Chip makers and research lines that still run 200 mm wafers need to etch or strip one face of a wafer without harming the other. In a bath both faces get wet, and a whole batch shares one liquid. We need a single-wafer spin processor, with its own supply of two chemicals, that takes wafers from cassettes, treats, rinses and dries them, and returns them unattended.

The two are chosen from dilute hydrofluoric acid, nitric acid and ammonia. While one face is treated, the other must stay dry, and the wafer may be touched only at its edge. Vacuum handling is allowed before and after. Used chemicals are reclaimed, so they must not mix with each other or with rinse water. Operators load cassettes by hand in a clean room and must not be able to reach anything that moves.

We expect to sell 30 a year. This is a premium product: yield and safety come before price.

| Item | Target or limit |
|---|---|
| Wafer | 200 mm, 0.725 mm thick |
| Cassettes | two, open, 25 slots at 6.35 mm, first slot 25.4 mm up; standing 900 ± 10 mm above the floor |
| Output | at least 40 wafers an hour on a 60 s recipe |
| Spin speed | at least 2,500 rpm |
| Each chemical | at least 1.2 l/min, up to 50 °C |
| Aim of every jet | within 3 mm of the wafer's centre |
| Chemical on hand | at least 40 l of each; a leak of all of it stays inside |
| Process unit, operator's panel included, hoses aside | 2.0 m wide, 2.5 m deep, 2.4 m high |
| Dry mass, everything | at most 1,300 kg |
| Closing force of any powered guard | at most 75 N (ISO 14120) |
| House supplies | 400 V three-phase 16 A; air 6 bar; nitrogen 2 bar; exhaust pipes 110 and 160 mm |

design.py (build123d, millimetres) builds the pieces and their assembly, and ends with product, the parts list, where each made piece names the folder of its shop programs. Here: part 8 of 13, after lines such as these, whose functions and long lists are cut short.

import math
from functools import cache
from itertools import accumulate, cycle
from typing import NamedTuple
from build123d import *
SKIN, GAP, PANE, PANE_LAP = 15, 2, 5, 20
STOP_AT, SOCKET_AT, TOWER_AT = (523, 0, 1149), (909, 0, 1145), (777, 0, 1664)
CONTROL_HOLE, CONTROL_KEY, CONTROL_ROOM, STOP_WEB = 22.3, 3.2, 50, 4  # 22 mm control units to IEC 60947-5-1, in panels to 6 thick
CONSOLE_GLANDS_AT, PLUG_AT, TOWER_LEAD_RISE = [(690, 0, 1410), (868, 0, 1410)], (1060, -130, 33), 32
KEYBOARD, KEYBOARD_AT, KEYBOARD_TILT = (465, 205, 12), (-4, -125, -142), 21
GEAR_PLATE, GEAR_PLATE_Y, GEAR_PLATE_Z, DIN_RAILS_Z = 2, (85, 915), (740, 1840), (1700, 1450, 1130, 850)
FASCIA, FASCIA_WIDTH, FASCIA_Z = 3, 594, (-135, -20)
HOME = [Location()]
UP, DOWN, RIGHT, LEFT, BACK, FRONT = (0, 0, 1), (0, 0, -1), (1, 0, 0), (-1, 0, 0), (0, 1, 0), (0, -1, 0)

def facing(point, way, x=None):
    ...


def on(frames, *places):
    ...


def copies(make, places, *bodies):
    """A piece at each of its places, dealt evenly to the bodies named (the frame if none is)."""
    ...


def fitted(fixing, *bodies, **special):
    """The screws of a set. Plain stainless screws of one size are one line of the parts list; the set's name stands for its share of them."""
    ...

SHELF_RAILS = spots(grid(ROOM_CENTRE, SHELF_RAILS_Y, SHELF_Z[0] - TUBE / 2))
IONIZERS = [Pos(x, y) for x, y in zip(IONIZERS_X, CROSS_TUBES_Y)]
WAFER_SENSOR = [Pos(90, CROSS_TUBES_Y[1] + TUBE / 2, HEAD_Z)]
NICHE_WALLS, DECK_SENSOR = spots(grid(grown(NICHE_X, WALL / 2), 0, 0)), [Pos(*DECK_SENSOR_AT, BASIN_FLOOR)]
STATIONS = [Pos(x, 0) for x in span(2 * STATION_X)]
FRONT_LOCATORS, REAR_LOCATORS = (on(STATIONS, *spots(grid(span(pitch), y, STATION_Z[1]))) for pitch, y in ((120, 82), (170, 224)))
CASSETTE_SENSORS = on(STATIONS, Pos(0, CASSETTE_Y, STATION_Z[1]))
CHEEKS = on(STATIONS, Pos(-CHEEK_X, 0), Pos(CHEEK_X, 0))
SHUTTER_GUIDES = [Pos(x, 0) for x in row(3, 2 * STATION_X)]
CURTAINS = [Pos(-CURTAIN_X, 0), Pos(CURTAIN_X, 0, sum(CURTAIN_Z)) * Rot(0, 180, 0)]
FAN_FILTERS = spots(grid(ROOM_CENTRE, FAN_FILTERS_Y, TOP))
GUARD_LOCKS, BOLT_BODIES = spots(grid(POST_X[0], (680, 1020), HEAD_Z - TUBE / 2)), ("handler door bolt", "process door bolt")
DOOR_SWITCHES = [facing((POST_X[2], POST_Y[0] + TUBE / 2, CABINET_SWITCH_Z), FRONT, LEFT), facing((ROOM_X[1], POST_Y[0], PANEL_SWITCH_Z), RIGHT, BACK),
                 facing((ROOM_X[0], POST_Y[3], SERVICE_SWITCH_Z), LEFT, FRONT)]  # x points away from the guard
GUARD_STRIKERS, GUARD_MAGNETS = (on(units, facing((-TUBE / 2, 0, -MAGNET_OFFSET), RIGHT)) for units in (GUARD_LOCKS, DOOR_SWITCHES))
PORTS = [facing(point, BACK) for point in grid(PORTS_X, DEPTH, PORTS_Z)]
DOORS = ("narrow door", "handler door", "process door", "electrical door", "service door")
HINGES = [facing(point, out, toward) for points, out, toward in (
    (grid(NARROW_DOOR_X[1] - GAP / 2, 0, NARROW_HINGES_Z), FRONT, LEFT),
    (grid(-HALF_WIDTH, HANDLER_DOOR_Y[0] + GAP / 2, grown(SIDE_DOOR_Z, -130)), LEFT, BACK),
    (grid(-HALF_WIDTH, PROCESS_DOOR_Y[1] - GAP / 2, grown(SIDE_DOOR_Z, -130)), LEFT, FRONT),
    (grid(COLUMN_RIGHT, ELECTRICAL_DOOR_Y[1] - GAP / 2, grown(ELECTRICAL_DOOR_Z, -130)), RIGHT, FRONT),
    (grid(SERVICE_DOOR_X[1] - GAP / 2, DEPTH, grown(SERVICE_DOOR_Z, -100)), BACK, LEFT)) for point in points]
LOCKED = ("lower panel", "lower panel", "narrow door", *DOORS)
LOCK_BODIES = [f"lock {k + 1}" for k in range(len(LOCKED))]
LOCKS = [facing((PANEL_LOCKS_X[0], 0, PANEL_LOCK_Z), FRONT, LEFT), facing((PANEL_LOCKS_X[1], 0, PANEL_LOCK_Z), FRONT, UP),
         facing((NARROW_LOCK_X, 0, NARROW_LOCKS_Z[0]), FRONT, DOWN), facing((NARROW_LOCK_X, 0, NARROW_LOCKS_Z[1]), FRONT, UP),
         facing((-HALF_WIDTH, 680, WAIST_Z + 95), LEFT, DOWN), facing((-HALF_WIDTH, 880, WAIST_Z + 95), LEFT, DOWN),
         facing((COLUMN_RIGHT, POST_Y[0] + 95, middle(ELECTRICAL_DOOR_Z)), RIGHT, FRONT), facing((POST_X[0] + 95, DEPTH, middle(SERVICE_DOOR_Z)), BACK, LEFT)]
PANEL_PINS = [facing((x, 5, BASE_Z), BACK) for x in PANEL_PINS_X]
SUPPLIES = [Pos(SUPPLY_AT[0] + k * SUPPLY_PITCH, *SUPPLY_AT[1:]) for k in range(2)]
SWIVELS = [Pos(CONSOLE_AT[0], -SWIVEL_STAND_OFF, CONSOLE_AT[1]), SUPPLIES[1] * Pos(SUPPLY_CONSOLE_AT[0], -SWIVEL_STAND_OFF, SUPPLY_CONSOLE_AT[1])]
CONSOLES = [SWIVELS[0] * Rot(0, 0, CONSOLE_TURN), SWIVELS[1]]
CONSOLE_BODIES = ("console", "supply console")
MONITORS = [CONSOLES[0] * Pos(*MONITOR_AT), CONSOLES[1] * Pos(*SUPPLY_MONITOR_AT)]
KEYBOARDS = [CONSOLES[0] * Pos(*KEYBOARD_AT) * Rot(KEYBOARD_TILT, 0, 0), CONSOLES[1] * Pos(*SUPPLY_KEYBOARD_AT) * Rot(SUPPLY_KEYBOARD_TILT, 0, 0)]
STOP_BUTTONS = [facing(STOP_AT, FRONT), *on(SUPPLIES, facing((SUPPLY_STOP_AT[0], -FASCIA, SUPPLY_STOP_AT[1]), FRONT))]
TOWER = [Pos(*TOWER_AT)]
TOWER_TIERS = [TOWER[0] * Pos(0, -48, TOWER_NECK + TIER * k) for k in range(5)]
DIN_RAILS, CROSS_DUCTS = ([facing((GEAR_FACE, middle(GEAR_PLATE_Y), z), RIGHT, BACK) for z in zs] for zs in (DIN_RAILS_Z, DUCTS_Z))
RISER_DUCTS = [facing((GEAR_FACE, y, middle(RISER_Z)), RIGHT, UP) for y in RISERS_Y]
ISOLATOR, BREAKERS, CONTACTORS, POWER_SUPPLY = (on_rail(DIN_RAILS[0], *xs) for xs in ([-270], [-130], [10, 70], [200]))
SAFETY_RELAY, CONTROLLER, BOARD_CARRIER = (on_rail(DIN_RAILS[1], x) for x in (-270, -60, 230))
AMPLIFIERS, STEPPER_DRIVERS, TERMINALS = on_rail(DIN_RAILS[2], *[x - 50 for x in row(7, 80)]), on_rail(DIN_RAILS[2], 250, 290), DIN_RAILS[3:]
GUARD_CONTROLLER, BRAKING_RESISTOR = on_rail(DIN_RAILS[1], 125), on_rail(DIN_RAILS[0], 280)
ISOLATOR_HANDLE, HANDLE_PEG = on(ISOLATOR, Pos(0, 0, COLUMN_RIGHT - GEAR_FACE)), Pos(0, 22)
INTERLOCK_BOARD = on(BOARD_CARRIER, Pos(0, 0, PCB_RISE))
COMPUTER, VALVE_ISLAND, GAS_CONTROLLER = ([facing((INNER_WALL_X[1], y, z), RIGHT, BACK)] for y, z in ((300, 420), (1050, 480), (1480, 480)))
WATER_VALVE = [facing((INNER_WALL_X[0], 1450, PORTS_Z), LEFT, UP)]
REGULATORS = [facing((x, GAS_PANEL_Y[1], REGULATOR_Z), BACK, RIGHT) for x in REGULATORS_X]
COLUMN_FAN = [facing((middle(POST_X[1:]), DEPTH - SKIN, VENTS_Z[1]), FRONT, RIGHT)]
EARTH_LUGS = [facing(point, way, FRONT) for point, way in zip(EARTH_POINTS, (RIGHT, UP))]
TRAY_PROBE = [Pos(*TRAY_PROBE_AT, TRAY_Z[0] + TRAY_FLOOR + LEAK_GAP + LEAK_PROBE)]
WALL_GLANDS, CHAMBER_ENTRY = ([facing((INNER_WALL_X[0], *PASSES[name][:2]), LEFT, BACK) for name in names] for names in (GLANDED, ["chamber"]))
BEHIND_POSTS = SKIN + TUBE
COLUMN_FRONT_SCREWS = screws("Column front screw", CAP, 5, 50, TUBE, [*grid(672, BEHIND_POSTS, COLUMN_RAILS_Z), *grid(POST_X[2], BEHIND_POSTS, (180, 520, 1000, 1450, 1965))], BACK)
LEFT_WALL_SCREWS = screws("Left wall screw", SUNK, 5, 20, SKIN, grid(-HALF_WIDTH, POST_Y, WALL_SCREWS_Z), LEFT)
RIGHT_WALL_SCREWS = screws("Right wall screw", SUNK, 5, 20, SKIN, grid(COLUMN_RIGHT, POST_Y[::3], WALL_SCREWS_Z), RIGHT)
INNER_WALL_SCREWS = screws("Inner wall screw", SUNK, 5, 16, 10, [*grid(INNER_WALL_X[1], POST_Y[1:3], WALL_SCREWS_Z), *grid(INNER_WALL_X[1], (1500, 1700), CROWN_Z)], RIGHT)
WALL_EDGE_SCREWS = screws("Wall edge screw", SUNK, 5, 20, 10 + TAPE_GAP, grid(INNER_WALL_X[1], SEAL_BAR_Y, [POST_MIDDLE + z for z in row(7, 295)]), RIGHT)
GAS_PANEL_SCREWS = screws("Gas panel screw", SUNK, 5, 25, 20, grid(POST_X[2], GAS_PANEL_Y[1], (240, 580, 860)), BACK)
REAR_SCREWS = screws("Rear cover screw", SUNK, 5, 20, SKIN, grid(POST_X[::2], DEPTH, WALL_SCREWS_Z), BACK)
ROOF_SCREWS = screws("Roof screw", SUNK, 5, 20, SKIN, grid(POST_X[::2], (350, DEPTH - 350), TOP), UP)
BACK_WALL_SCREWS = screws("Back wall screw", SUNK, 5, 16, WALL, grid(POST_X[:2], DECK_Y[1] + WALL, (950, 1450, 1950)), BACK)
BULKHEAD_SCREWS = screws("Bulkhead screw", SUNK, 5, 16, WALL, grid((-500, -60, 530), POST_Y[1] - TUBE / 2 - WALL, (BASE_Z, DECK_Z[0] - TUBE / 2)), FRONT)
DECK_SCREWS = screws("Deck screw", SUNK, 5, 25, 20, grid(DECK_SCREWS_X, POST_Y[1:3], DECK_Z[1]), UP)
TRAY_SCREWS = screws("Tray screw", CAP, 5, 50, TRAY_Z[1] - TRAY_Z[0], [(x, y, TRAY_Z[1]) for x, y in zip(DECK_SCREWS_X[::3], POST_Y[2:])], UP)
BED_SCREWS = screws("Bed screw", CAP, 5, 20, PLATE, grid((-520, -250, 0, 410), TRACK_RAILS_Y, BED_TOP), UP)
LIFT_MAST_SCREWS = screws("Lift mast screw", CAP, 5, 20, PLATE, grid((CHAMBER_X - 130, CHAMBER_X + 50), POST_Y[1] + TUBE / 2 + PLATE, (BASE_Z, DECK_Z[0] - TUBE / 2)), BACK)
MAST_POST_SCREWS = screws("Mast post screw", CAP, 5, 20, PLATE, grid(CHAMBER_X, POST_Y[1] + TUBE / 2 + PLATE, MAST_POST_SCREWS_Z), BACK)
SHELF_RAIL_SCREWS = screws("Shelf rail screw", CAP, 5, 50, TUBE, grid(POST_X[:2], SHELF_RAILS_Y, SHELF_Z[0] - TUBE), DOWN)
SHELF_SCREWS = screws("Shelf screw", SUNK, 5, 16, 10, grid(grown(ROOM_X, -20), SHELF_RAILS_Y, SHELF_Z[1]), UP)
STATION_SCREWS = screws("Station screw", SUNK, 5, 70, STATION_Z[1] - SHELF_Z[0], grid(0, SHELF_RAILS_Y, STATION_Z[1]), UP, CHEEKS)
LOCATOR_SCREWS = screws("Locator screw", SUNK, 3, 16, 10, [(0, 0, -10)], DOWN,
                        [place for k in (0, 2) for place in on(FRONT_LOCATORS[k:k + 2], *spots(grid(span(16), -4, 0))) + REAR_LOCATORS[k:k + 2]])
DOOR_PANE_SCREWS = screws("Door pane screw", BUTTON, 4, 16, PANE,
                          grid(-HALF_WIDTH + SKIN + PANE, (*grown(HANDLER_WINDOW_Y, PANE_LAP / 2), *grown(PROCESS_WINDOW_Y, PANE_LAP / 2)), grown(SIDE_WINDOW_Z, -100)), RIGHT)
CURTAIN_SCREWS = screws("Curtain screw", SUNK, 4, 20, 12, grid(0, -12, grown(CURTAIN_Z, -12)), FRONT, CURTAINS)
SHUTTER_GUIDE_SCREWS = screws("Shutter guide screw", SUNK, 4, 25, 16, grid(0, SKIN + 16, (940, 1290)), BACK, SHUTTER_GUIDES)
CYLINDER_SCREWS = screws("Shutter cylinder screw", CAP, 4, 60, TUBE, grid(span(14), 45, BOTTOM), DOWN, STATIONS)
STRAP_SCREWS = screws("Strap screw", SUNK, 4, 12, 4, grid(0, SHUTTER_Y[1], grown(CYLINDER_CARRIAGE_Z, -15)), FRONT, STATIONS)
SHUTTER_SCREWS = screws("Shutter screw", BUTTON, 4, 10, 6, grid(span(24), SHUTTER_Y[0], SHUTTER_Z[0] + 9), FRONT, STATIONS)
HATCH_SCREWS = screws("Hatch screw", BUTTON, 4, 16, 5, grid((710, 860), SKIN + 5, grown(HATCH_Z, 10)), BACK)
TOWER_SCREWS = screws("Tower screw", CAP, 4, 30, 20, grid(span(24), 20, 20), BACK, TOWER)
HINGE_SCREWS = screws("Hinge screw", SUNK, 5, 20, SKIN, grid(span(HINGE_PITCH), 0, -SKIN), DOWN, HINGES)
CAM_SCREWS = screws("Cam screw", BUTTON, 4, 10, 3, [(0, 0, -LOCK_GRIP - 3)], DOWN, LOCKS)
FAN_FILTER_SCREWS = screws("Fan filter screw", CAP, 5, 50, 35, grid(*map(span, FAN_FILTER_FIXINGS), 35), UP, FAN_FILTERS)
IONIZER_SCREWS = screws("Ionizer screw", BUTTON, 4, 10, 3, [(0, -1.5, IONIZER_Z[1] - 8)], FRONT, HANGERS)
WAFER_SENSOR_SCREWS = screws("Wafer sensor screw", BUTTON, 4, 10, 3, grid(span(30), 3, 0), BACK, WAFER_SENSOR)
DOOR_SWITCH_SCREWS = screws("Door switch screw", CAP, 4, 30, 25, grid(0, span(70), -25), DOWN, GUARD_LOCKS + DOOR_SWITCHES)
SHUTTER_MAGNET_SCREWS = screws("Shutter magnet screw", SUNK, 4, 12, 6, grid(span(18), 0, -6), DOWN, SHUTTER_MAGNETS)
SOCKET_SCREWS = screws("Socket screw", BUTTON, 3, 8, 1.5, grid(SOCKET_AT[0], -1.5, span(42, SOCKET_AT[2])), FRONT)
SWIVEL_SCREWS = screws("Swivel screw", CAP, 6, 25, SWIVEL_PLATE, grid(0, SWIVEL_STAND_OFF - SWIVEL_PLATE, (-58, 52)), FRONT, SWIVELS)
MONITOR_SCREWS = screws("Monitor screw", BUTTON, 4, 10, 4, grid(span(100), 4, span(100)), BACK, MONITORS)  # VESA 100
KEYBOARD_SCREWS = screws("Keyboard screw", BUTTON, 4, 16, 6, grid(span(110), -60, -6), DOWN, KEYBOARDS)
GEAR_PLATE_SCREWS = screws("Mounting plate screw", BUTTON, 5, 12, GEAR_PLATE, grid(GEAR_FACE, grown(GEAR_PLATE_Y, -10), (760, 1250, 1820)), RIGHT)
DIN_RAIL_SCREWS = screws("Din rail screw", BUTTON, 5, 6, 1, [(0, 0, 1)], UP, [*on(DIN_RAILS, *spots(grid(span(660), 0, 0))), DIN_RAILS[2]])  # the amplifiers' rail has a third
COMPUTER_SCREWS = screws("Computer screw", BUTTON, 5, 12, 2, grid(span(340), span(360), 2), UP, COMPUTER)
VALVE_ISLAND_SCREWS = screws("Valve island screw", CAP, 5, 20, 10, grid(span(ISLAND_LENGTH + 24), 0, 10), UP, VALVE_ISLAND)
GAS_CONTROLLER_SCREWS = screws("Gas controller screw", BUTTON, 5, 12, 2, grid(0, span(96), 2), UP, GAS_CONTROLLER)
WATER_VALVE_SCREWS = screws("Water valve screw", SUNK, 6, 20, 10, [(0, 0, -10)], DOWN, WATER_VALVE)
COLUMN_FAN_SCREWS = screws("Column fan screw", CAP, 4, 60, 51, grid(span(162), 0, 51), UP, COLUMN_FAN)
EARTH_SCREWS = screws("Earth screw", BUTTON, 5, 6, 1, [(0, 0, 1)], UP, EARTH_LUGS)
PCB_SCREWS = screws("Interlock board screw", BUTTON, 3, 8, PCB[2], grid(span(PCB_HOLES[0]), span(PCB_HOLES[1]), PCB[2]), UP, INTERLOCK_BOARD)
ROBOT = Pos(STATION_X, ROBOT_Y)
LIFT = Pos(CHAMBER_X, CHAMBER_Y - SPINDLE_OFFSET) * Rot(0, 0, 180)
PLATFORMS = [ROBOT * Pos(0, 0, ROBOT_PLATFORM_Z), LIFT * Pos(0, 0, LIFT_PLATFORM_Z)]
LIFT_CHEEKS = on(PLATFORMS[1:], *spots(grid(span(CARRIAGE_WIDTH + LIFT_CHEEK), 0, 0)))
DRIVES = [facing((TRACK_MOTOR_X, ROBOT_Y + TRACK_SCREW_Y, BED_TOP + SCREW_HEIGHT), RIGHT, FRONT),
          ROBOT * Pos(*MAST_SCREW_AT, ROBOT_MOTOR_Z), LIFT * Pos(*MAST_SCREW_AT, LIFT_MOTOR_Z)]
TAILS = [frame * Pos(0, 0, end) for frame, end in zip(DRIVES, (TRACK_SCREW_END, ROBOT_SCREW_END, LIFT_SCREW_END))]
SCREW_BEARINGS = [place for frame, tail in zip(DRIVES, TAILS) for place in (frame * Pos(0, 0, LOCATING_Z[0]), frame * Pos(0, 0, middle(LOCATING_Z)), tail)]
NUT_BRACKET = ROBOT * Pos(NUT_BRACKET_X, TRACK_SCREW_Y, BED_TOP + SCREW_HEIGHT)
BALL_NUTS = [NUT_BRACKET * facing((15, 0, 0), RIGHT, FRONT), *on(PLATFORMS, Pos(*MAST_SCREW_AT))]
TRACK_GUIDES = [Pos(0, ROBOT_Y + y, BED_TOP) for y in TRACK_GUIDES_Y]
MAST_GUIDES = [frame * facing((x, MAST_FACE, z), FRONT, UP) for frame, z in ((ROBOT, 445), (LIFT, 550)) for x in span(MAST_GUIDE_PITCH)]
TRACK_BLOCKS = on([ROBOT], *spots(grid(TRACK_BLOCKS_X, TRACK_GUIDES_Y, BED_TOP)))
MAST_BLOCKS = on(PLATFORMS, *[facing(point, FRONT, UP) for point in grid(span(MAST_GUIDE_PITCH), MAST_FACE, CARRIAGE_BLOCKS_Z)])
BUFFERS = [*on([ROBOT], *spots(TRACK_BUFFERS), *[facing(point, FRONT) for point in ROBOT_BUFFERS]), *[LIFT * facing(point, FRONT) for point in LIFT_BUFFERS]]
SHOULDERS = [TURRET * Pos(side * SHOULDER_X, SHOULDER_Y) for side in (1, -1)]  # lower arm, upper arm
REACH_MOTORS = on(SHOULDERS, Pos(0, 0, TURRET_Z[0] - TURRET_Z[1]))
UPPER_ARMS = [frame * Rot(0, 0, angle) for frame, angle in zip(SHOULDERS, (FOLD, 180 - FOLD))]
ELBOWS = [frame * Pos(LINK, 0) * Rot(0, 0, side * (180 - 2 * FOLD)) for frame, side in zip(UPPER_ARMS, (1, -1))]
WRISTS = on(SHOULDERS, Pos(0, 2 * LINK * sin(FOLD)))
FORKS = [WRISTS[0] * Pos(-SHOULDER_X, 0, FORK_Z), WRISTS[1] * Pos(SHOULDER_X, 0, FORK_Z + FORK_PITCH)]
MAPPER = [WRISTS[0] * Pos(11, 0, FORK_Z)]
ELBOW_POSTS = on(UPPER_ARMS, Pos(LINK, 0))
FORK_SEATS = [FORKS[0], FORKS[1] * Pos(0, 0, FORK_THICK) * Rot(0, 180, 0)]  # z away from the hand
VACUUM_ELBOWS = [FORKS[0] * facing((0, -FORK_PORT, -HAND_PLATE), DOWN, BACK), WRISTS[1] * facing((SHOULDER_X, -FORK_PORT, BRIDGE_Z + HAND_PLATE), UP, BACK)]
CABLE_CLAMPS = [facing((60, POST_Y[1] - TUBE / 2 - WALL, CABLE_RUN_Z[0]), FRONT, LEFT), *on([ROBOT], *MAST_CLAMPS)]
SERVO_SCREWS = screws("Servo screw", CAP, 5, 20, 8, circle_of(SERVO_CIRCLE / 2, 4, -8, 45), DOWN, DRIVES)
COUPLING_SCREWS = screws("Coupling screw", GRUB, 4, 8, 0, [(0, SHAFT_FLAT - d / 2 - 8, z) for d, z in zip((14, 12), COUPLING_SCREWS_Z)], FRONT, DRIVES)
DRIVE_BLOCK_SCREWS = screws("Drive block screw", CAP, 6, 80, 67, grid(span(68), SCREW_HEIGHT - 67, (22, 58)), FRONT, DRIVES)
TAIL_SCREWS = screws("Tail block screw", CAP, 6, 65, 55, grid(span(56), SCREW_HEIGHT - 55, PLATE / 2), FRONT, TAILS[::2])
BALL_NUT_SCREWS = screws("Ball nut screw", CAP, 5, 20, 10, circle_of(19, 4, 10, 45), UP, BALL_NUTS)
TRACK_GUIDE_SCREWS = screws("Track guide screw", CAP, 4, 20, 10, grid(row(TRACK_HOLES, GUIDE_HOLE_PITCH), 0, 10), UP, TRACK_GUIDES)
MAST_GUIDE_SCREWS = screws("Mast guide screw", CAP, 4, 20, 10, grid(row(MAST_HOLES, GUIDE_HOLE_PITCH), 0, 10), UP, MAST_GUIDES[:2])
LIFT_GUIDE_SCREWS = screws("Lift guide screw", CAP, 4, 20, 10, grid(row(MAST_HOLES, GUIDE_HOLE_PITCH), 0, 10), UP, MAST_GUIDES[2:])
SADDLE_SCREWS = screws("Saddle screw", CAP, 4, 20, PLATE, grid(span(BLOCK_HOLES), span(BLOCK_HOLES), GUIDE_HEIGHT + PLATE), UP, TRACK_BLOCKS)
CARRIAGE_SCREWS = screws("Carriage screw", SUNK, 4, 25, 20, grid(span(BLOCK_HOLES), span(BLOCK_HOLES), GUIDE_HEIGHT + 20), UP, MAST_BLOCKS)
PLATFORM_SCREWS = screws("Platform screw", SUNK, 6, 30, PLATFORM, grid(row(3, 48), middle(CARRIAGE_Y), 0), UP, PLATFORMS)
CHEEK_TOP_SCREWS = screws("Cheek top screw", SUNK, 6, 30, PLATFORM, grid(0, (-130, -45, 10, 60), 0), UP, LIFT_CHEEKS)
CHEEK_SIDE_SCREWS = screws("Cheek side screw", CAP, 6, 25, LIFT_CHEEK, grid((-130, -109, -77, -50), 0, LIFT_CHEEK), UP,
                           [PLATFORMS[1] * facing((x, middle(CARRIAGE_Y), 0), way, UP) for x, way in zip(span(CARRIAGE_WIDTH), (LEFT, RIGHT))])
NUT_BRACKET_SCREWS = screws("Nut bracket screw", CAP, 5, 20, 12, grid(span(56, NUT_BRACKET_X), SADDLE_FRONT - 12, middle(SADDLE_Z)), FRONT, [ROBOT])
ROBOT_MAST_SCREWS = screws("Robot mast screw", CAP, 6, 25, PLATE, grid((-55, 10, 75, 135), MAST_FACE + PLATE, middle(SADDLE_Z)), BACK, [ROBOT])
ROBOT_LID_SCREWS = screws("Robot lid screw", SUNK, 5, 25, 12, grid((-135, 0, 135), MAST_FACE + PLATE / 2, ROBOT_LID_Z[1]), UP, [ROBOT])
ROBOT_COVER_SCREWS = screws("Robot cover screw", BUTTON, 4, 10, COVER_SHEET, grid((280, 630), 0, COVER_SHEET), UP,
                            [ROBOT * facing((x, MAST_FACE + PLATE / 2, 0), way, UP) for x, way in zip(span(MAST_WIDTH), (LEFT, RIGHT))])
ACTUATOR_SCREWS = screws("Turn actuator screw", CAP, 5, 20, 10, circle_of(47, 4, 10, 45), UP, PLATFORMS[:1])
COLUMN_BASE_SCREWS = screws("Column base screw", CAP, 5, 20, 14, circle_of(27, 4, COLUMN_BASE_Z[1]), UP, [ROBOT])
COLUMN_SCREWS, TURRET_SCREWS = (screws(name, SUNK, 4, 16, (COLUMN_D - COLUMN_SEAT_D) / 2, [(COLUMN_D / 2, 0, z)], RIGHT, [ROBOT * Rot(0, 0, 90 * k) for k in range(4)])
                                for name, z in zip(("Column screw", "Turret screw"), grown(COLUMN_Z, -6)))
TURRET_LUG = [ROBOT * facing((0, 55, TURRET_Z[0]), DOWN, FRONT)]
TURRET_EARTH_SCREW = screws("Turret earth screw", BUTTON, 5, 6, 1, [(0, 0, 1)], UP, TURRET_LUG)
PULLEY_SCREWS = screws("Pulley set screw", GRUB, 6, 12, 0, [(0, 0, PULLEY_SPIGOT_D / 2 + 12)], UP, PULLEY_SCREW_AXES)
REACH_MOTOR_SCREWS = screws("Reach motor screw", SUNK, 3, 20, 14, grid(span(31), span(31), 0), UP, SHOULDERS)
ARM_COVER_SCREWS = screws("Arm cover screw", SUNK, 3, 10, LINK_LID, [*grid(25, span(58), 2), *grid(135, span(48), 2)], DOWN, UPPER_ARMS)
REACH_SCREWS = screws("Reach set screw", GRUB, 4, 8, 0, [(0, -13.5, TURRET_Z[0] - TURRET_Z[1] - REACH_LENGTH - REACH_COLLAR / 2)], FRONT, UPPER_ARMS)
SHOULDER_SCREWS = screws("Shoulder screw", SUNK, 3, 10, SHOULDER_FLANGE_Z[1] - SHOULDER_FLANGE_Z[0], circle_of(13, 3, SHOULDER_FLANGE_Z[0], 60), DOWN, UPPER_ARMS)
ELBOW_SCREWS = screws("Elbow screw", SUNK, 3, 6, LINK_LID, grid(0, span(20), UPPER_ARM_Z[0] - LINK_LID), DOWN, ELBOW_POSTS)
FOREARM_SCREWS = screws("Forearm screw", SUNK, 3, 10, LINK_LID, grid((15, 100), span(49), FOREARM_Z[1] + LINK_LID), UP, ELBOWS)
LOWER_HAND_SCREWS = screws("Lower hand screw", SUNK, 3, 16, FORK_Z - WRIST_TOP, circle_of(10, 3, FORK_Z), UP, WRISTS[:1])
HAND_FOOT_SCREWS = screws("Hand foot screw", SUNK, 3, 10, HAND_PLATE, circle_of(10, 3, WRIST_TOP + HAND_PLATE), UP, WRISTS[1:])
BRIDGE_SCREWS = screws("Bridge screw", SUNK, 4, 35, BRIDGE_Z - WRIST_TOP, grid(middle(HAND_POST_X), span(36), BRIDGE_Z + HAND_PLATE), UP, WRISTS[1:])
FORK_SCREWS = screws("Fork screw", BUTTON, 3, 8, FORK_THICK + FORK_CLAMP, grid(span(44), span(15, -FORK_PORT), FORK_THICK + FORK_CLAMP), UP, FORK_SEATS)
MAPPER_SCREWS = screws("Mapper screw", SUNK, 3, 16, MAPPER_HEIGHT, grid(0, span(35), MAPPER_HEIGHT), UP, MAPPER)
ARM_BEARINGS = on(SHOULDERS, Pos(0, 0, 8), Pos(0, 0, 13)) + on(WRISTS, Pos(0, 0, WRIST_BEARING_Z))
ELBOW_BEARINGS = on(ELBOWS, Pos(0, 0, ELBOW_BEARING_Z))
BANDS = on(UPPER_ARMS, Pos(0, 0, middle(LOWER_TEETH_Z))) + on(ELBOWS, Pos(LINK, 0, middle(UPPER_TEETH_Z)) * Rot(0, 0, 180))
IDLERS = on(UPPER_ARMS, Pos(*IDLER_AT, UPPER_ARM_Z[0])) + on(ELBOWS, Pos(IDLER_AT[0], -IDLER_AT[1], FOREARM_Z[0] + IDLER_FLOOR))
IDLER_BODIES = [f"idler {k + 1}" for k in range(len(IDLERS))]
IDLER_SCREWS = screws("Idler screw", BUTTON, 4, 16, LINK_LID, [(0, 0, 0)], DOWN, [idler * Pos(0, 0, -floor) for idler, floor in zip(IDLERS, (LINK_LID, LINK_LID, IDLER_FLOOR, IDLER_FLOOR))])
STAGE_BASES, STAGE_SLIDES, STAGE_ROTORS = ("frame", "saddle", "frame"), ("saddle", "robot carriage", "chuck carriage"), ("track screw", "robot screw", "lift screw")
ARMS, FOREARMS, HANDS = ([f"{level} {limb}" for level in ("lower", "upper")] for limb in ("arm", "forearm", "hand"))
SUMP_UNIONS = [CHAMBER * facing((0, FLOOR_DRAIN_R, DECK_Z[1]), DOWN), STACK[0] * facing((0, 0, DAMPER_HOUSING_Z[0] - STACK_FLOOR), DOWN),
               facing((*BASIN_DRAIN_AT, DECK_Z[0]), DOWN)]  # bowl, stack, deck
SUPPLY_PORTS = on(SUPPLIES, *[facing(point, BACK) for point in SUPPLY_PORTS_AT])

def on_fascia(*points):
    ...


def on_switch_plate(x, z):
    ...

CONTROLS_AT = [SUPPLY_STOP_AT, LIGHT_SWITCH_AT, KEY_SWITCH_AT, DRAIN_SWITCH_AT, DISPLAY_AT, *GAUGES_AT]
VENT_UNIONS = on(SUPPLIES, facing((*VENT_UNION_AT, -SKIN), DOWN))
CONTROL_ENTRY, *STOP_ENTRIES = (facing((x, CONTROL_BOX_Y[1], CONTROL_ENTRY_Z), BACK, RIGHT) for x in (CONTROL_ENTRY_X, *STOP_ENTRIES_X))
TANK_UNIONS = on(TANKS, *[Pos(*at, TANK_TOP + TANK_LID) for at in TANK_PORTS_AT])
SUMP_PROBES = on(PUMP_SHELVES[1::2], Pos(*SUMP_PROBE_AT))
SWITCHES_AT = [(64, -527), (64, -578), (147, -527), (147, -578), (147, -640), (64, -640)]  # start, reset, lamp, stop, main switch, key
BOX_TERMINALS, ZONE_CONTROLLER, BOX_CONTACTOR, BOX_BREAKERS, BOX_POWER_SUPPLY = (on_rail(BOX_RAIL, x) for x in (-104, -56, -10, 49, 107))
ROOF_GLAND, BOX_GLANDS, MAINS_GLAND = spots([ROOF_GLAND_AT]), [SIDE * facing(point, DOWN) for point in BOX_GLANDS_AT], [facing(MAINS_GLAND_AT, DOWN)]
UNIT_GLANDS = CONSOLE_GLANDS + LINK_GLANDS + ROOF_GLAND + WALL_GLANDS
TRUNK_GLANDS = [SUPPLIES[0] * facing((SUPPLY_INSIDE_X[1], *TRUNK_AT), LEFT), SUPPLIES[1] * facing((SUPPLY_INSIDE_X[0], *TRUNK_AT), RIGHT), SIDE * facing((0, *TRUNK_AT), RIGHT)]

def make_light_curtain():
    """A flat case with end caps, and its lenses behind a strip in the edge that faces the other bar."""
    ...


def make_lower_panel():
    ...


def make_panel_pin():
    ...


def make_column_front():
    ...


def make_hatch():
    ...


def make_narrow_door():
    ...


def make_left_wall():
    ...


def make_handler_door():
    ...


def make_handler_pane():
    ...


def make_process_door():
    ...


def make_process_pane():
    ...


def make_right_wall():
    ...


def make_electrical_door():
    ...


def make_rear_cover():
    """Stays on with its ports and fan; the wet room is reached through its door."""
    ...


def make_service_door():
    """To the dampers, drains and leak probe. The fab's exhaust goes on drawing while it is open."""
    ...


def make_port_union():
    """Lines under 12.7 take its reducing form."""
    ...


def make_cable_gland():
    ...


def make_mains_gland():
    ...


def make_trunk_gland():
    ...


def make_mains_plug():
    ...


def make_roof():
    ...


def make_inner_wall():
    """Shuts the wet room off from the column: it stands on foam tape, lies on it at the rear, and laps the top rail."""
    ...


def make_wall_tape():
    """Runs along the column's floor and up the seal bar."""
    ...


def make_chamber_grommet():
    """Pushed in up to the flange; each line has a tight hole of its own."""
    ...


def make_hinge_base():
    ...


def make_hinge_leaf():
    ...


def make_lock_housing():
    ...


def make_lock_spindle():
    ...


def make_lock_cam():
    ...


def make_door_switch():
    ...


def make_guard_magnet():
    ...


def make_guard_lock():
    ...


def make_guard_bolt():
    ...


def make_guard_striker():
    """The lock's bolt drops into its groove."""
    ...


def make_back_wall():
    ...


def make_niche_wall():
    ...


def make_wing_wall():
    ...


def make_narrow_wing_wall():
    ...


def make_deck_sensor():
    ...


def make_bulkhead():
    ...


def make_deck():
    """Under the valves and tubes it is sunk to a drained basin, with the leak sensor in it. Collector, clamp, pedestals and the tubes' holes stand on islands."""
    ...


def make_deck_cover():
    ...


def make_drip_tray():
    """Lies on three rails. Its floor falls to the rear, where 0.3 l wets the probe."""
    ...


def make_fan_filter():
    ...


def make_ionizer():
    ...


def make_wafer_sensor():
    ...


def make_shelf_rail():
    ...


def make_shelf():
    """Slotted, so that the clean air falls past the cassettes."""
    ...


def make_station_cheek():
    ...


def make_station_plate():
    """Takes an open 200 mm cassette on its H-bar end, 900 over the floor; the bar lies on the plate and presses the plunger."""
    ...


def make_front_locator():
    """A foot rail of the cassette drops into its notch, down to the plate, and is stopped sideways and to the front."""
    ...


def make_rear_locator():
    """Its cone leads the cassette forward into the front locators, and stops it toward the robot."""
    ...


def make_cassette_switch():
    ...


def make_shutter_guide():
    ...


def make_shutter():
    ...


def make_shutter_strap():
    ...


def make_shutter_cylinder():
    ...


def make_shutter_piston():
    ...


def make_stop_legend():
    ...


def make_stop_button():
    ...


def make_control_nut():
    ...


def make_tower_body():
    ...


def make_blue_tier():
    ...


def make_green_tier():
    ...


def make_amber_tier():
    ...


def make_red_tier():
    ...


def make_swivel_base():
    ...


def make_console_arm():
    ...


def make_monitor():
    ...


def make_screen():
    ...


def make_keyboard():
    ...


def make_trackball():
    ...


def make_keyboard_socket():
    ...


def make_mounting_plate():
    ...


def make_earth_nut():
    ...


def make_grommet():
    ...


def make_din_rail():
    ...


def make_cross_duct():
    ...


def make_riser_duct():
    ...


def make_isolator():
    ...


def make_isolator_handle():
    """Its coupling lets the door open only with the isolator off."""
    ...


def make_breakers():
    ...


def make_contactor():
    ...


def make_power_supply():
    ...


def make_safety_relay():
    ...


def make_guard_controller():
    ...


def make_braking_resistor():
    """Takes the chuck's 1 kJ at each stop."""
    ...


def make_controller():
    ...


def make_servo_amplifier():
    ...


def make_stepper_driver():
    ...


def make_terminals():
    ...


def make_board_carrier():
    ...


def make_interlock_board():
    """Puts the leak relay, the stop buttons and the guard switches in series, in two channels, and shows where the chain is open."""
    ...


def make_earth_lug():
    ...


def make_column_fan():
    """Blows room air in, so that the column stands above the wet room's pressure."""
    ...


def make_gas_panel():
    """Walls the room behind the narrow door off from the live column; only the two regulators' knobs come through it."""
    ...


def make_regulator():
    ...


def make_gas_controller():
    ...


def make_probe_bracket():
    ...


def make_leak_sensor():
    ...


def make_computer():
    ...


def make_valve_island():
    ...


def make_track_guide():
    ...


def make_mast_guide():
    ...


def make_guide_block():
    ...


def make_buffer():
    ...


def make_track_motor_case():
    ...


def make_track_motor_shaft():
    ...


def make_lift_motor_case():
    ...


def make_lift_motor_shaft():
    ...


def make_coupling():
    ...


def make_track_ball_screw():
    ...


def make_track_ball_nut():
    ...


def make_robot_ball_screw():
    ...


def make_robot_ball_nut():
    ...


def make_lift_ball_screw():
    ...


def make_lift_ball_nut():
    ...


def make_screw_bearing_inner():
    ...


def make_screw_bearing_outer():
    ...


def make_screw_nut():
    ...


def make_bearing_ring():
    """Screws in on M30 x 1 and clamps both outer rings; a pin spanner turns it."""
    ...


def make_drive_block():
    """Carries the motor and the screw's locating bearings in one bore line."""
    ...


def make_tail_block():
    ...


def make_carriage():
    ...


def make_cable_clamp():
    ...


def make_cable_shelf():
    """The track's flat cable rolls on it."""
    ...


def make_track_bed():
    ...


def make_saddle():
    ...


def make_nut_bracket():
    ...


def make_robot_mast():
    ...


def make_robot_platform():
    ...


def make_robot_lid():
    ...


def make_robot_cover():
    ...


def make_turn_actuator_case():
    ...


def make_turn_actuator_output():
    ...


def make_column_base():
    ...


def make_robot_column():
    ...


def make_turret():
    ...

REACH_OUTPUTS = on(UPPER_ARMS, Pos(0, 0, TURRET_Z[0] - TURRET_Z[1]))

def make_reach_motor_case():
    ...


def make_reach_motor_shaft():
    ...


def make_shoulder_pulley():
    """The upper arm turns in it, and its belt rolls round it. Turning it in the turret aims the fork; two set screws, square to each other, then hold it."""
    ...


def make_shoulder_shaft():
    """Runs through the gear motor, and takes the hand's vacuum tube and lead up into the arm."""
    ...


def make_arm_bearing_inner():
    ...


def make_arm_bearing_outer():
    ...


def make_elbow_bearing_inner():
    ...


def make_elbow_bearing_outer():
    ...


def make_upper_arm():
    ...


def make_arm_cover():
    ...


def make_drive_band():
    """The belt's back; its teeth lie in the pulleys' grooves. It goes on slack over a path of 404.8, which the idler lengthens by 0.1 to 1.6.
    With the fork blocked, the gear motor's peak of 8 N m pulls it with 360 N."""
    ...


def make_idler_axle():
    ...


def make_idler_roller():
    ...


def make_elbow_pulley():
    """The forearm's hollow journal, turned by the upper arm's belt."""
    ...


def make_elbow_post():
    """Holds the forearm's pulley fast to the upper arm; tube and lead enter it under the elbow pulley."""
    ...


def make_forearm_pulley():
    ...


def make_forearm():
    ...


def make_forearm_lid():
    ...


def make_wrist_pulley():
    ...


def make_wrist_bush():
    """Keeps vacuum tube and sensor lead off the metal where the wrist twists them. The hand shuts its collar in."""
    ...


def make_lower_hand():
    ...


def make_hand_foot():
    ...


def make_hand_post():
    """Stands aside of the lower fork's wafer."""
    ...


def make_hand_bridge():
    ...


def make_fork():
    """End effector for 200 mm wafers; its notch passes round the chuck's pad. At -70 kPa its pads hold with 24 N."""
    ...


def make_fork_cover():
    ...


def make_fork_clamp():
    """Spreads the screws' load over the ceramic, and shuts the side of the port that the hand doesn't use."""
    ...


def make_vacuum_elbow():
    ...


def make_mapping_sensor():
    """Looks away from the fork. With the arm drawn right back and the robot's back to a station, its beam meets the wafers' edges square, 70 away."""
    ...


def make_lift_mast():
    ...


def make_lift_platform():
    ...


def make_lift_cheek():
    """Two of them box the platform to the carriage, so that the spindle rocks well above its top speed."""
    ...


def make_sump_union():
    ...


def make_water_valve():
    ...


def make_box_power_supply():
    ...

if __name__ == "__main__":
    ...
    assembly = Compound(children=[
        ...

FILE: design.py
        *copies(make_light_curtain, CURTAINS),  # Light curtain
        *fitted(CURTAIN_SCREWS, finish="blackened steel"),  # Curtain screw
        *copies(make_lower_panel, HOME, "lower panel"),  # Lower panel
        *copies(make_panel_pin, PANEL_PINS, "lower panel"),  # Panel pin
        *copies(make_column_front, HOME),  # Column front
        *fitted(COLUMN_FRONT_SCREWS),  # Cap screw M5x50
        *copies(make_hatch, HOME),  # Hatch
        *fitted(HATCH_SCREWS),  # Button screw M4x16
        *copies(make_narrow_door, HOME, "narrow door"),  # Narrow door
        *copies(make_left_wall, HOME),  # Left wall
        *fitted(LEFT_WALL_SCREWS),  # Countersunk screw M5x20
        *copies(make_handler_door, HOME, "handler door"),  # Handler door
        *copies(make_handler_pane, HOME, "handler door"),  # Handler pane
        *copies(make_process_door, HOME, "process door"),  # Process door
        *copies(make_process_pane, HOME, "process door"),  # Process pane
        *fitted(DOOR_PANE_SCREWS, "handler door", "process door"),  # Button screw M4x16
        *copies(make_right_wall, HOME),  # Right wall
        *fitted(RIGHT_WALL_SCREWS),  # Countersunk screw M5x20
        *copies(make_electrical_door, HOME, "electrical door"),  # Electrical door
        *copies(make_rear_cover, HOME),  # Rear cover
        *copies(make_service_door, HOME, "service door"),  # Service door
        *fitted(REAR_SCREWS),  # Countersunk screw M5x20
        *copies(make_port_union, PORTS + SUPPLY_PORTS + TANK_UNIONS),  # Port union
        *copies(make_sump_union, SUMP_UNIONS + VENT_UNIONS),  # Sump union
        *copies(make_cable_gland, UNIT_GLANDS + on(SUPPLIES, *STOP_ENTRIES) + BOX_GLANDS),  # Cable gland
        *copies(make_mains_gland, MAINS_GLAND),  # Mains gland
        *copies(make_trunk_gland, TRUNK_GLANDS + on(SUPPLIES, CONTROL_ENTRY)),  # Trunk gland
        *copies(make_mains_plug, [facing(PLUG_AT, RIGHT)]),  # Mains plug
        *copies(make_roof, HOME),  # Roof
        *fitted(ROOF_SCREWS),  # Countersunk screw M5x20
        *copies(make_inner_wall, HOME),  # Inner wall
        *fitted(INNER_WALL_SCREWS),  # Countersunk screw M5x16
        *fitted(WALL_EDGE_SCREWS),  # Countersunk screw M5x20
        *copies(make_wall_tape, HOME),  # Wall tape
        *copies(make_chamber_grommet, CHAMBER_ENTRY),  # Chamber grommet
        *copies(make_hinge_base, HINGES),  # Hinge base
        *copies(make_hinge_leaf, HINGES, *DOORS),  # Hinge leaf
        *fitted(HINGE_SCREWS, *[body for door in DOORS for body in ("frame", door) * 2]),  # Countersunk screw M5x20
        *copies(make_lock_housing, LOCKS, *LOCKED),  # Lock housing
        *copies(make_lock_spindle, LOCKS, *LOCK_BODIES),  # Lock spindle
        *copies(make_lock_cam, LOCKS, *LOCK_BODIES),  # Lock cam
        *fitted(CAM_SCREWS, *LOCK_BODIES),  # Button screw M4x10
        *copies(make_door_switch, DOOR_SWITCHES),  # Door switch
        *copies(make_guard_lock, GUARD_LOCKS),  # Guard lock
        *copies(make_guard_bolt, GUARD_LOCKS, *BOLT_BODIES),  # Guard bolt
        *copies(make_guard_striker, GUARD_STRIKERS, *DOORS[1:3]),  # Guard striker
        *fitted(DOOR_SWITCH_SCREWS),  # Cap screw M4x30
        *copies(make_guard_magnet, GUARD_MAGNETS, "electrical door", "lower panel", "service door"),  # Guard magnet
        *copies(make_back_wall, HOME),  # Back wall
        *fitted(BACK_WALL_SCREWS),  # Countersunk screw M5x16
        *copies(make_niche_wall, NICHE_WALLS),  # Niche wall
        *copies(make_wing_wall, HOME),  # Wing wall
        *copies(make_narrow_wing_wall, HOME),  # Narrow wing wall
        *copies(make_deck_sensor, DECK_SENSOR),  # Deck sensor
        *copies(make_bulkhead, HOME),  # Bulkhead
        *fitted(BULKHEAD_SCREWS),  # Countersunk screw M5x16
        *copies(make_deck, HOME),  # Deck
        *copies(make_deck_cover, HOME),  # Deck cover
        *fitted(DECK_SCREWS),  # Countersunk screw M5x25
        *copies(make_drip_tray, HOME),  # Drip tray
        *fitted(TRAY_SCREWS),  # Cap screw M5x50
        *copies(make_fan_filter, FAN_FILTERS),  # Fan filter
        *fitted(FAN_FILTER_SCREWS),  # Cap screw M5x50
        *copies(make_ionizer, IONIZERS),  # Ionizer
        *fitted(IONIZER_SCREWS),  # Button screw M4x10
        *copies(make_wafer_sensor, WAFER_SENSOR),  # Wafer sensor
        *fitted(WAFER_SENSOR_SCREWS),  # Button screw M4x10
        *copies(make_shelf_rail, SHELF_RAILS),  # Shelf rail
        *fitted(SHELF_RAIL_SCREWS),  # Cap screw M5x50
        *copies(make_shelf, HOME),  # Shelf
        *fitted(SHELF_SCREWS),  # Countersunk screw M5x16
        *copies(make_station_cheek, CHEEKS),  # Station cheek
        *copies(make_station_plate, STATIONS),  # Station plate
        *fitted(STATION_SCREWS),  # Countersunk screw M5x70
        *copies(make_front_locator, FRONT_LOCATORS),  # Front locator
        *copies(make_rear_locator, REAR_LOCATORS),  # Rear locator
        *fitted(LOCATOR_SCREWS),  # Countersunk screw M3x16
        *copies(make_cassette_switch, CASSETTE_SENSORS),  # Cassette switch
        *copies(make_shutter_guide, SHUTTER_GUIDES),  # Shutter guide
        *fitted(SHUTTER_GUIDE_SCREWS),  # Countersunk screw M4x25
        *copies(make_shutter, STATIONS, "shutter A", "shutter B"),  # Shutter
        *fitted(SHUTTER_MAGNET_SCREWS, "shutter A", "shutter B"),  # Countersunk screw M4x12
        *copies(make_shutter_strap, STATIONS, "shutter A", "shutter B"),  # Shutter strap
        *fitted(SHUTTER_SCREWS, "shutter A", "shutter B"),  # Button screw M4x10
        *fitted(STRAP_SCREWS, "shutter A", "shutter B"),  # Countersunk screw M4x12
        *copies(make_shutter_piston, STATIONS, "shutter A", "shutter B"),  # Shutter piston
        *copies(make_shutter_cylinder, STATIONS),  # Shutter cylinder
        *fitted(CYLINDER_SCREWS),  # Cap screw M4x60
        *copies(make_stop_legend, STOP_BUTTONS),  # Stop legend
        *copies(make_stop_button, STOP_BUTTONS),  # Stop button
        *copies(make_tower_body, TOWER),  # Tower body
        *fitted(TOWER_SCREWS),  # Cap screw M4x30
        *copies(make_blue_tier, TOWER_TIERS[0:1]),  # Blue tier
        *copies(make_green_tier, TOWER_TIERS[1:2]),  # Green tier
        *copies(make_amber_tier, TOWER_TIERS[2:3]),  # Amber tier
        *copies(make_red_tier, TOWER_TIERS[3:4]),  # Red tier
        *copies(make_swivel_base, SWIVELS),  # Swivel base
        *fitted(SWIVEL_SCREWS),  # Cap screw M6x25
        *copies(make_console_arm, CONSOLES[:1], "console"),  # Console arm
        *copies(make_monitor, MONITORS, *CONSOLE_BODIES),  # Monitor
        *copies(make_screen, MONITORS, *CONSOLE_BODIES),  # Screen
        *fitted(MONITOR_SCREWS, *CONSOLE_BODIES),  # Button screw M4x10
        *copies(make_keyboard, KEYBOARDS[:1], "console"),  # Keyboard
        *copies(make_trackball, [KEYBOARDS[0] * Pos(-62, -160, KEYBOARD[2])], "console"),  # Trackball
        *fitted(KEYBOARD_SCREWS, *CONSOLE_BODIES),  # Button screw M4x16
        *copies(make_keyboard_socket, [Pos(*SOCKET_AT)]),  # Keyboard socket
        *fitted(SOCKET_SCREWS),  # Button screw M3x8
        *copies(make_mounting_plate, HOME),  # Mounting plate
        *fitted(GEAR_PLATE_SCREWS),  # Button screw M5x12
        *copies(make_din_rail, DIN_RAILS),  # Din rail
        *fitted(DIN_RAIL_SCREWS),  # Button screw M5x6
        *copies(make_cross_duct, CROSS_DUCTS),  # Cross duct
        *copies(make_riser_duct, RISER_DUCTS),  # Riser duct
        *copies(make_isolator, ISOLATOR),  # Isolator
        *copies(make_isolator_handle, ISOLATOR_HANDLE, "electrical door"),  # Isolator handle
        *copies(make_control_nut, on(STOP_BUTTONS[:1], Pos(0, 0, -STOP_WEB))),  # Control nut
        *copies(make_control_nut, on(ISOLATOR_HANDLE, Pos(0, 0, -SKIN)), "electrical door"),  # Control nut
        *copies(make_control_nut, on(on_fascia(*CONTROLS_AT), Pos(0, 0, -FASCIA))),  # Control nut
        *copies(make_control_nut, [on_switch_plate(*at)[0] * Pos(0, 0, -5) for at in SWITCHES_AT]),  # Control nut
        *copies(make_guard_controller, GUARD_CONTROLLER),  # Guard controller
        *copies(make_braking_resistor, BRAKING_RESISTOR),  # Braking resistor
        *copies(make_breakers, BREAKERS),  # Breakers
        *copies(make_contactor, CONTACTORS + BOX_CONTACTOR),  # Contactor
        *copies(make_power_supply, POWER_SUPPLY),  # Power supply
        *copies(make_box_power_supply, BOX_POWER_SUPPLY),  # Box power supply
        *copies(make_safety_relay, SAFETY_RELAY),  # Safety relay
        *copies(make_controller, CONTROLLER),  # Controller
        *copies(make_board_carrier, BOARD_CARRIER),  # Board carrier
        *copies(make_interlock_board, INTERLOCK_BOARD),  # Interlock board
        *fitted(PCB_SCREWS),  # Button screw M3x8
        *copies(make_stepper_driver, STEPPER_DRIVERS),  # Stepper driver
        *copies(make_servo_amplifier, AMPLIFIERS),  # Servo amplifier
        *copies(make_terminals, TERMINALS),  # Terminals
        *copies(make_earth_lug, EARTH_LUGS),  # Earth lug
        *copies(make_earth_nut, [EARTH_LUGS[0] * facing((0, 0, -GEAR_PLATE), DOWN)]),  # Earth nut
        *copies(make_grommet, [facing((SOCKET_AT[0], BEHIND_POSTS, SOCKET_AT[2]), BACK)]),  # Grommet
        *fitted(EARTH_SCREWS),  # Button screw M5x6
        *copies(make_column_fan, COLUMN_FAN),  # Column fan
        *fitted(COLUMN_FAN_SCREWS),  # Cap screw M4x60
        *copies(make_gas_panel, HOME),  # Gas panel
        *fitted(GAS_PANEL_SCREWS),  # Countersunk screw M5x25
        *copies(make_regulator, REGULATORS),  # Regulator
        *copies(make_gas_controller, GAS_CONTROLLER),  # Gas controller
        *fitted(GAS_CONTROLLER_SCREWS),  # Button screw M5x12
        *copies(make_water_valve, WATER_VALVE),  # Water valve
        *fitted(WATER_VALVE_SCREWS),  # Countersunk screw M6x20
        *copies(make_probe_bracket, HOME),  # Probe bracket
        *copies(make_leak_sensor, TRAY_PROBE + SUMP_PROBES),  # Leak sensor
        *copies(make_computer, COMPUTER),  # Computer
        *fitted(COMPUTER_SCREWS),  # Button screw M5x12
        *copies(make_valve_island, VALVE_ISLAND),  # Valve island
        *fitted(VALVE_ISLAND_SCREWS),  # Cap screw M5x20
        *copies(make_track_bed, HOME),  # Track bed
        *fitted(BED_SCREWS),  # Cap screw M5x20
        *copies(make_track_guide, TRACK_GUIDES),  # Track guide
        *fitted(TRACK_GUIDE_SCREWS),  # Cap screw M4x20
        *copies(make_mast_guide, MAST_GUIDES, "saddle", "frame"),  # Mast guide
        *fitted(MAST_GUIDE_SCREWS, "saddle"),  # Cap screw M4x20
        *fitted(LIFT_GUIDE_SCREWS),  # Cap screw M4x20
        *copies(make_guide_block, TRACK_BLOCKS + MAST_BLOCKS, *STAGE_SLIDES),  # Guide block
        *copies(make_buffer, BUFFERS, *STAGE_BASES),  # Buffer

        *copies(make_drive_block, DRIVES, *STAGE_BASES),  # Drive block
        *fitted(DRIVE_BLOCK_SCREWS, *STAGE_BASES),  # Cap screw M6x80
        *copies(make_tail_block, TAILS[::2]),  # Tail block
        *fitted(TAIL_SCREWS),  # Cap screw M6x65
        *copies(make_screw_bearing_outer, SCREW_BEARINGS, *STAGE_BASES),  # Screw bearing outer
        *copies(make_screw_bearing_inner, SCREW_BEARINGS, *STAGE_ROTORS),  # Screw bearing inner
        *copies(make_bearing_ring, DRIVES, *STAGE_BASES),  # Bearing ring
        *copies(make_screw_nut, DRIVES, *STAGE_ROTORS),  # Screw nut
        *copies(make_coupling, DRIVES, *STAGE_ROTORS),  # Coupling
        *fitted(COUPLING_SCREWS, *STAGE_ROTORS),  # Set screw M4x8
        *copies(make_track_motor_case, DRIVES[:1]),  # Track motor case
        *copies(make_track_motor_shaft, DRIVES[:1], "track screw"),  # Track motor shaft
        *copies(make_lift_motor_case, DRIVES[1:], *STAGE_BASES[1:]),  # Lift motor case
        *copies(make_lift_motor_shaft, DRIVES[1:], *STAGE_ROTORS[1:]),  # Lift motor shaft
        *fitted(SERVO_SCREWS, *STAGE_BASES),  # Cap screw M5x20
        *copies(make_track_ball_screw, DRIVES[:1], "track screw"),  # Track ball screw
        *copies(make_track_ball_nut, BALL_NUTS[:1], "saddle"),  # Track ball nut
        *copies(make_robot_ball_screw, DRIVES[1:2], "robot screw"),  # Robot ball screw
        *copies(make_robot_ball_nut, BALL_NUTS[1:2], "robot carriage"),  # Robot ball nut
        *copies(make_lift_ball_screw, DRIVES[2:], "lift screw"),  # Lift ball screw
        *copies(make_lift_ball_nut, BALL_NUTS[2:], "chuck carriage"),  # Lift ball nut
        *fitted(BALL_NUT_SCREWS, *STAGE_SLIDES),  # Cap screw M5x20
        *copies(make_saddle, [ROBOT], "saddle"),  # Saddle
        *fitted(SADDLE_SCREWS, "saddle"),  # Cap screw M4x20
        *copies(make_nut_bracket, [NUT_BRACKET], "saddle"),  # Nut bracket
        *fitted(NUT_BRACKET_SCREWS, "saddle"),  # Cap screw M5x20
        *copies(make_robot_mast, [ROBOT], "saddle"),  # Robot mast
        *fitted(ROBOT_MAST_SCREWS, "saddle"),  # Cap screw M6x25
        *copies(make_cable_clamp, CABLE_CLAMPS, "frame", "saddle", "saddle"),  # Cable clamp
        *copies(make_cable_shelf, HOME),  # Cable shelf
        *copies(make_robot_cover, [ROBOT], "saddle"),  # Robot cover
        *fitted(ROBOT_COVER_SCREWS, "saddle"),  # Button screw M4x10
        *copies(make_robot_lid, [ROBOT], "saddle"),  # Robot lid
        *fitted(ROBOT_LID_SCREWS, "saddle"),  # Countersunk screw M5x25
        *copies(make_carriage, PLATFORMS, *STAGE_SLIDES[1:]),  # Carriage
        *fitted(CARRIAGE_SCREWS, *STAGE_SLIDES[1:]),  # Countersunk screw M4x25
        *copies(make_robot_platform, PLATFORMS[:1], "robot carriage"),  # Robot platform
        *copies(make_lift_platform, PLATFORMS[1:], "chuck carriage"),  # Lift platform
        *copies(make_lift_cheek, LIFT_CHEEKS, "chuck carriage"),  # Lift cheek
        *fitted(CHEEK_TOP_SCREWS, "chuck carriage"),  # Countersunk screw M6x30
        *fitted(CHEEK_SIDE_SCREWS, "chuck carriage"),  # Cap screw M6x25
        *fitted(MAST_POST_SCREWS),  # Cap screw M5x20
        *fitted(PLATFORM_SCREWS, *STAGE_SLIDES[1:]),  # Countersunk screw M6x30
        *copies(make_lift_mast, [LIFT]),  # Lift mast
        *fitted(LIFT_MAST_SCREWS),  # Cap screw M5x20
        *copies(make_turn_actuator_case, PLATFORMS[:1], "robot carriage"),  # Turn actuator case
        *fitted(ACTUATOR_SCREWS, "robot carriage"),  # Cap screw M5x20
        *copies(make_turn_actuator_output, PLATFORMS[:1], "column"),  # Turn actuator output
        *copies(make_column_base, [ROBOT], "column"),  # Column base
        *fitted(COLUMN_BASE_SCREWS, "column"),  # Cap screw M5x20
        *copies(make_robot_column, [ROBOT], "column"),  # Robot column
        *fitted(COLUMN_SCREWS, "column"),  # Countersunk screw M4x16
        *copies(make_turret, [ROBOT], "column"),  # Turret
        *fitted(TURRET_SCREWS, "column"),  # Countersunk screw M4x16
        *copies(make_reach_motor_case, REACH_MOTORS, "column"),  # Reach motor case
        *fitted(REACH_MOTOR_SCREWS, "column"),  # Countersunk screw M3x20
        *fitted(PULLEY_SCREWS, "column"),  # Set screw M6x12
        *copies(make_earth_lug, TURRET_LUG, "column"),  # Earth lug
        *fitted(TURRET_EARTH_SCREW, "column"),  # Button screw M5x6
        *copies(make_reach_motor_shaft, REACH_OUTPUTS, *ARMS),  # Reach motor shaft
        *fitted(REACH_SCREWS, *ARMS),  # Set screw M4x8
        *copies(make_shoulder_pulley, SHOULDERS, "column"),  # Shoulder pulley
        *copies(make_shoulder_shaft, UPPER_ARMS, *ARMS),  # Shoulder shaft
        *fitted(SHOULDER_SCREWS, *ARMS),  # Countersunk screw M3x10
        *copies(make_arm_bearing_outer, ARM_BEARINGS, *["column"] * 4, *HANDS),  # Arm bearing outer
        *copies(make_arm_bearing_inner, ARM_BEARINGS, *sorted(ARMS * 2), *FOREARMS),  # Arm bearing inner
        *copies(make_upper_arm, UPPER_ARMS, *ARMS),  # Upper arm
        *copies(make_arm_cover, UPPER_ARMS, *ARMS),  # Arm cover
        *fitted(ARM_COVER_SCREWS, *ARMS),  # Countersunk screw M3x10
        *copies(make_drive_band, BANDS, *ARMS, *FOREARMS),  # Drive band
        *copies(make_idler_axle, IDLERS, *ARMS, *FOREARMS),  # Idler axle
        *copies(make_idler_roller, IDLERS, *IDLER_BODIES),  # Idler roller
        *fitted(IDLER_SCREWS, *ARMS, *FOREARMS),  # Button screw M4x16
        *copies(make_elbow_bearing_outer, ELBOW_BEARINGS, *ARMS),  # Elbow bearing outer
        *copies(make_elbow_bearing_inner, ELBOW_BEARINGS, *FOREARMS),  # Elbow bearing inner
        *copies(make_elbow_pulley, ELBOWS, *FOREARMS),  # Elbow pulley
        *copies(make_elbow_post, ELBOW_POSTS, *ARMS),  # Elbow post
        *fitted(ELBOW_SCREWS, *ARMS),  # Countersunk screw M3x6
        *copies(make_forearm_pulley, ELBOWS, *ARMS),  # Forearm pulley
        *copies(make_forearm, ELBOWS, *FOREARMS),  # Forearm
        *copies(make_forearm_lid, ELBOWS, *FOREARMS),  # Forearm lid
        *fitted(FOREARM_SCREWS, *FOREARMS),  # Countersunk screw M3x10
        *copies(make_wrist_pulley, WRISTS, *HANDS),  # Wrist pulley
        *copies(make_wrist_bush, WRISTS, *HANDS),  # Wrist bush
        *copies(make_lower_hand, WRISTS[:1], "lower hand"),  # Lower hand
        *fitted(LOWER_HAND_SCREWS, "lower hand"),  # Countersunk screw M3x16
        *copies(make_hand_foot, WRISTS[1:], "upper hand"),  # Hand foot
        *fitted(HAND_FOOT_SCREWS, "upper hand"),  # Countersunk screw M3x10
        *copies(make_hand_post, WRISTS[1:], "upper hand"),  # Hand post
        *copies(make_hand_bridge, WRISTS[1:], "upper hand"),  # Hand bridge
        *fitted(BRIDGE_SCREWS, "upper hand"),  # Countersunk screw M4x35
        *copies(make_fork, FORKS, *HANDS),  # Fork
        *copies(make_fork_cover, FORKS, *HANDS),  # Fork cover
        *copies(make_fork_clamp, FORK_SEATS, *HANDS),  # Fork clamp
        *copies(make_vacuum_elbow, VACUUM_ELBOWS, *HANDS),  # Vacuum elbow
        *fitted(FORK_SCREWS, *HANDS),  # Button screw M3x8
        *copies(make_mapping_sensor, MAPPER, "lower hand"),  # Mapping sensor
        *fitted(MAPPER_SCREWS, "lower hand"),  # Countersunk screw M3x16
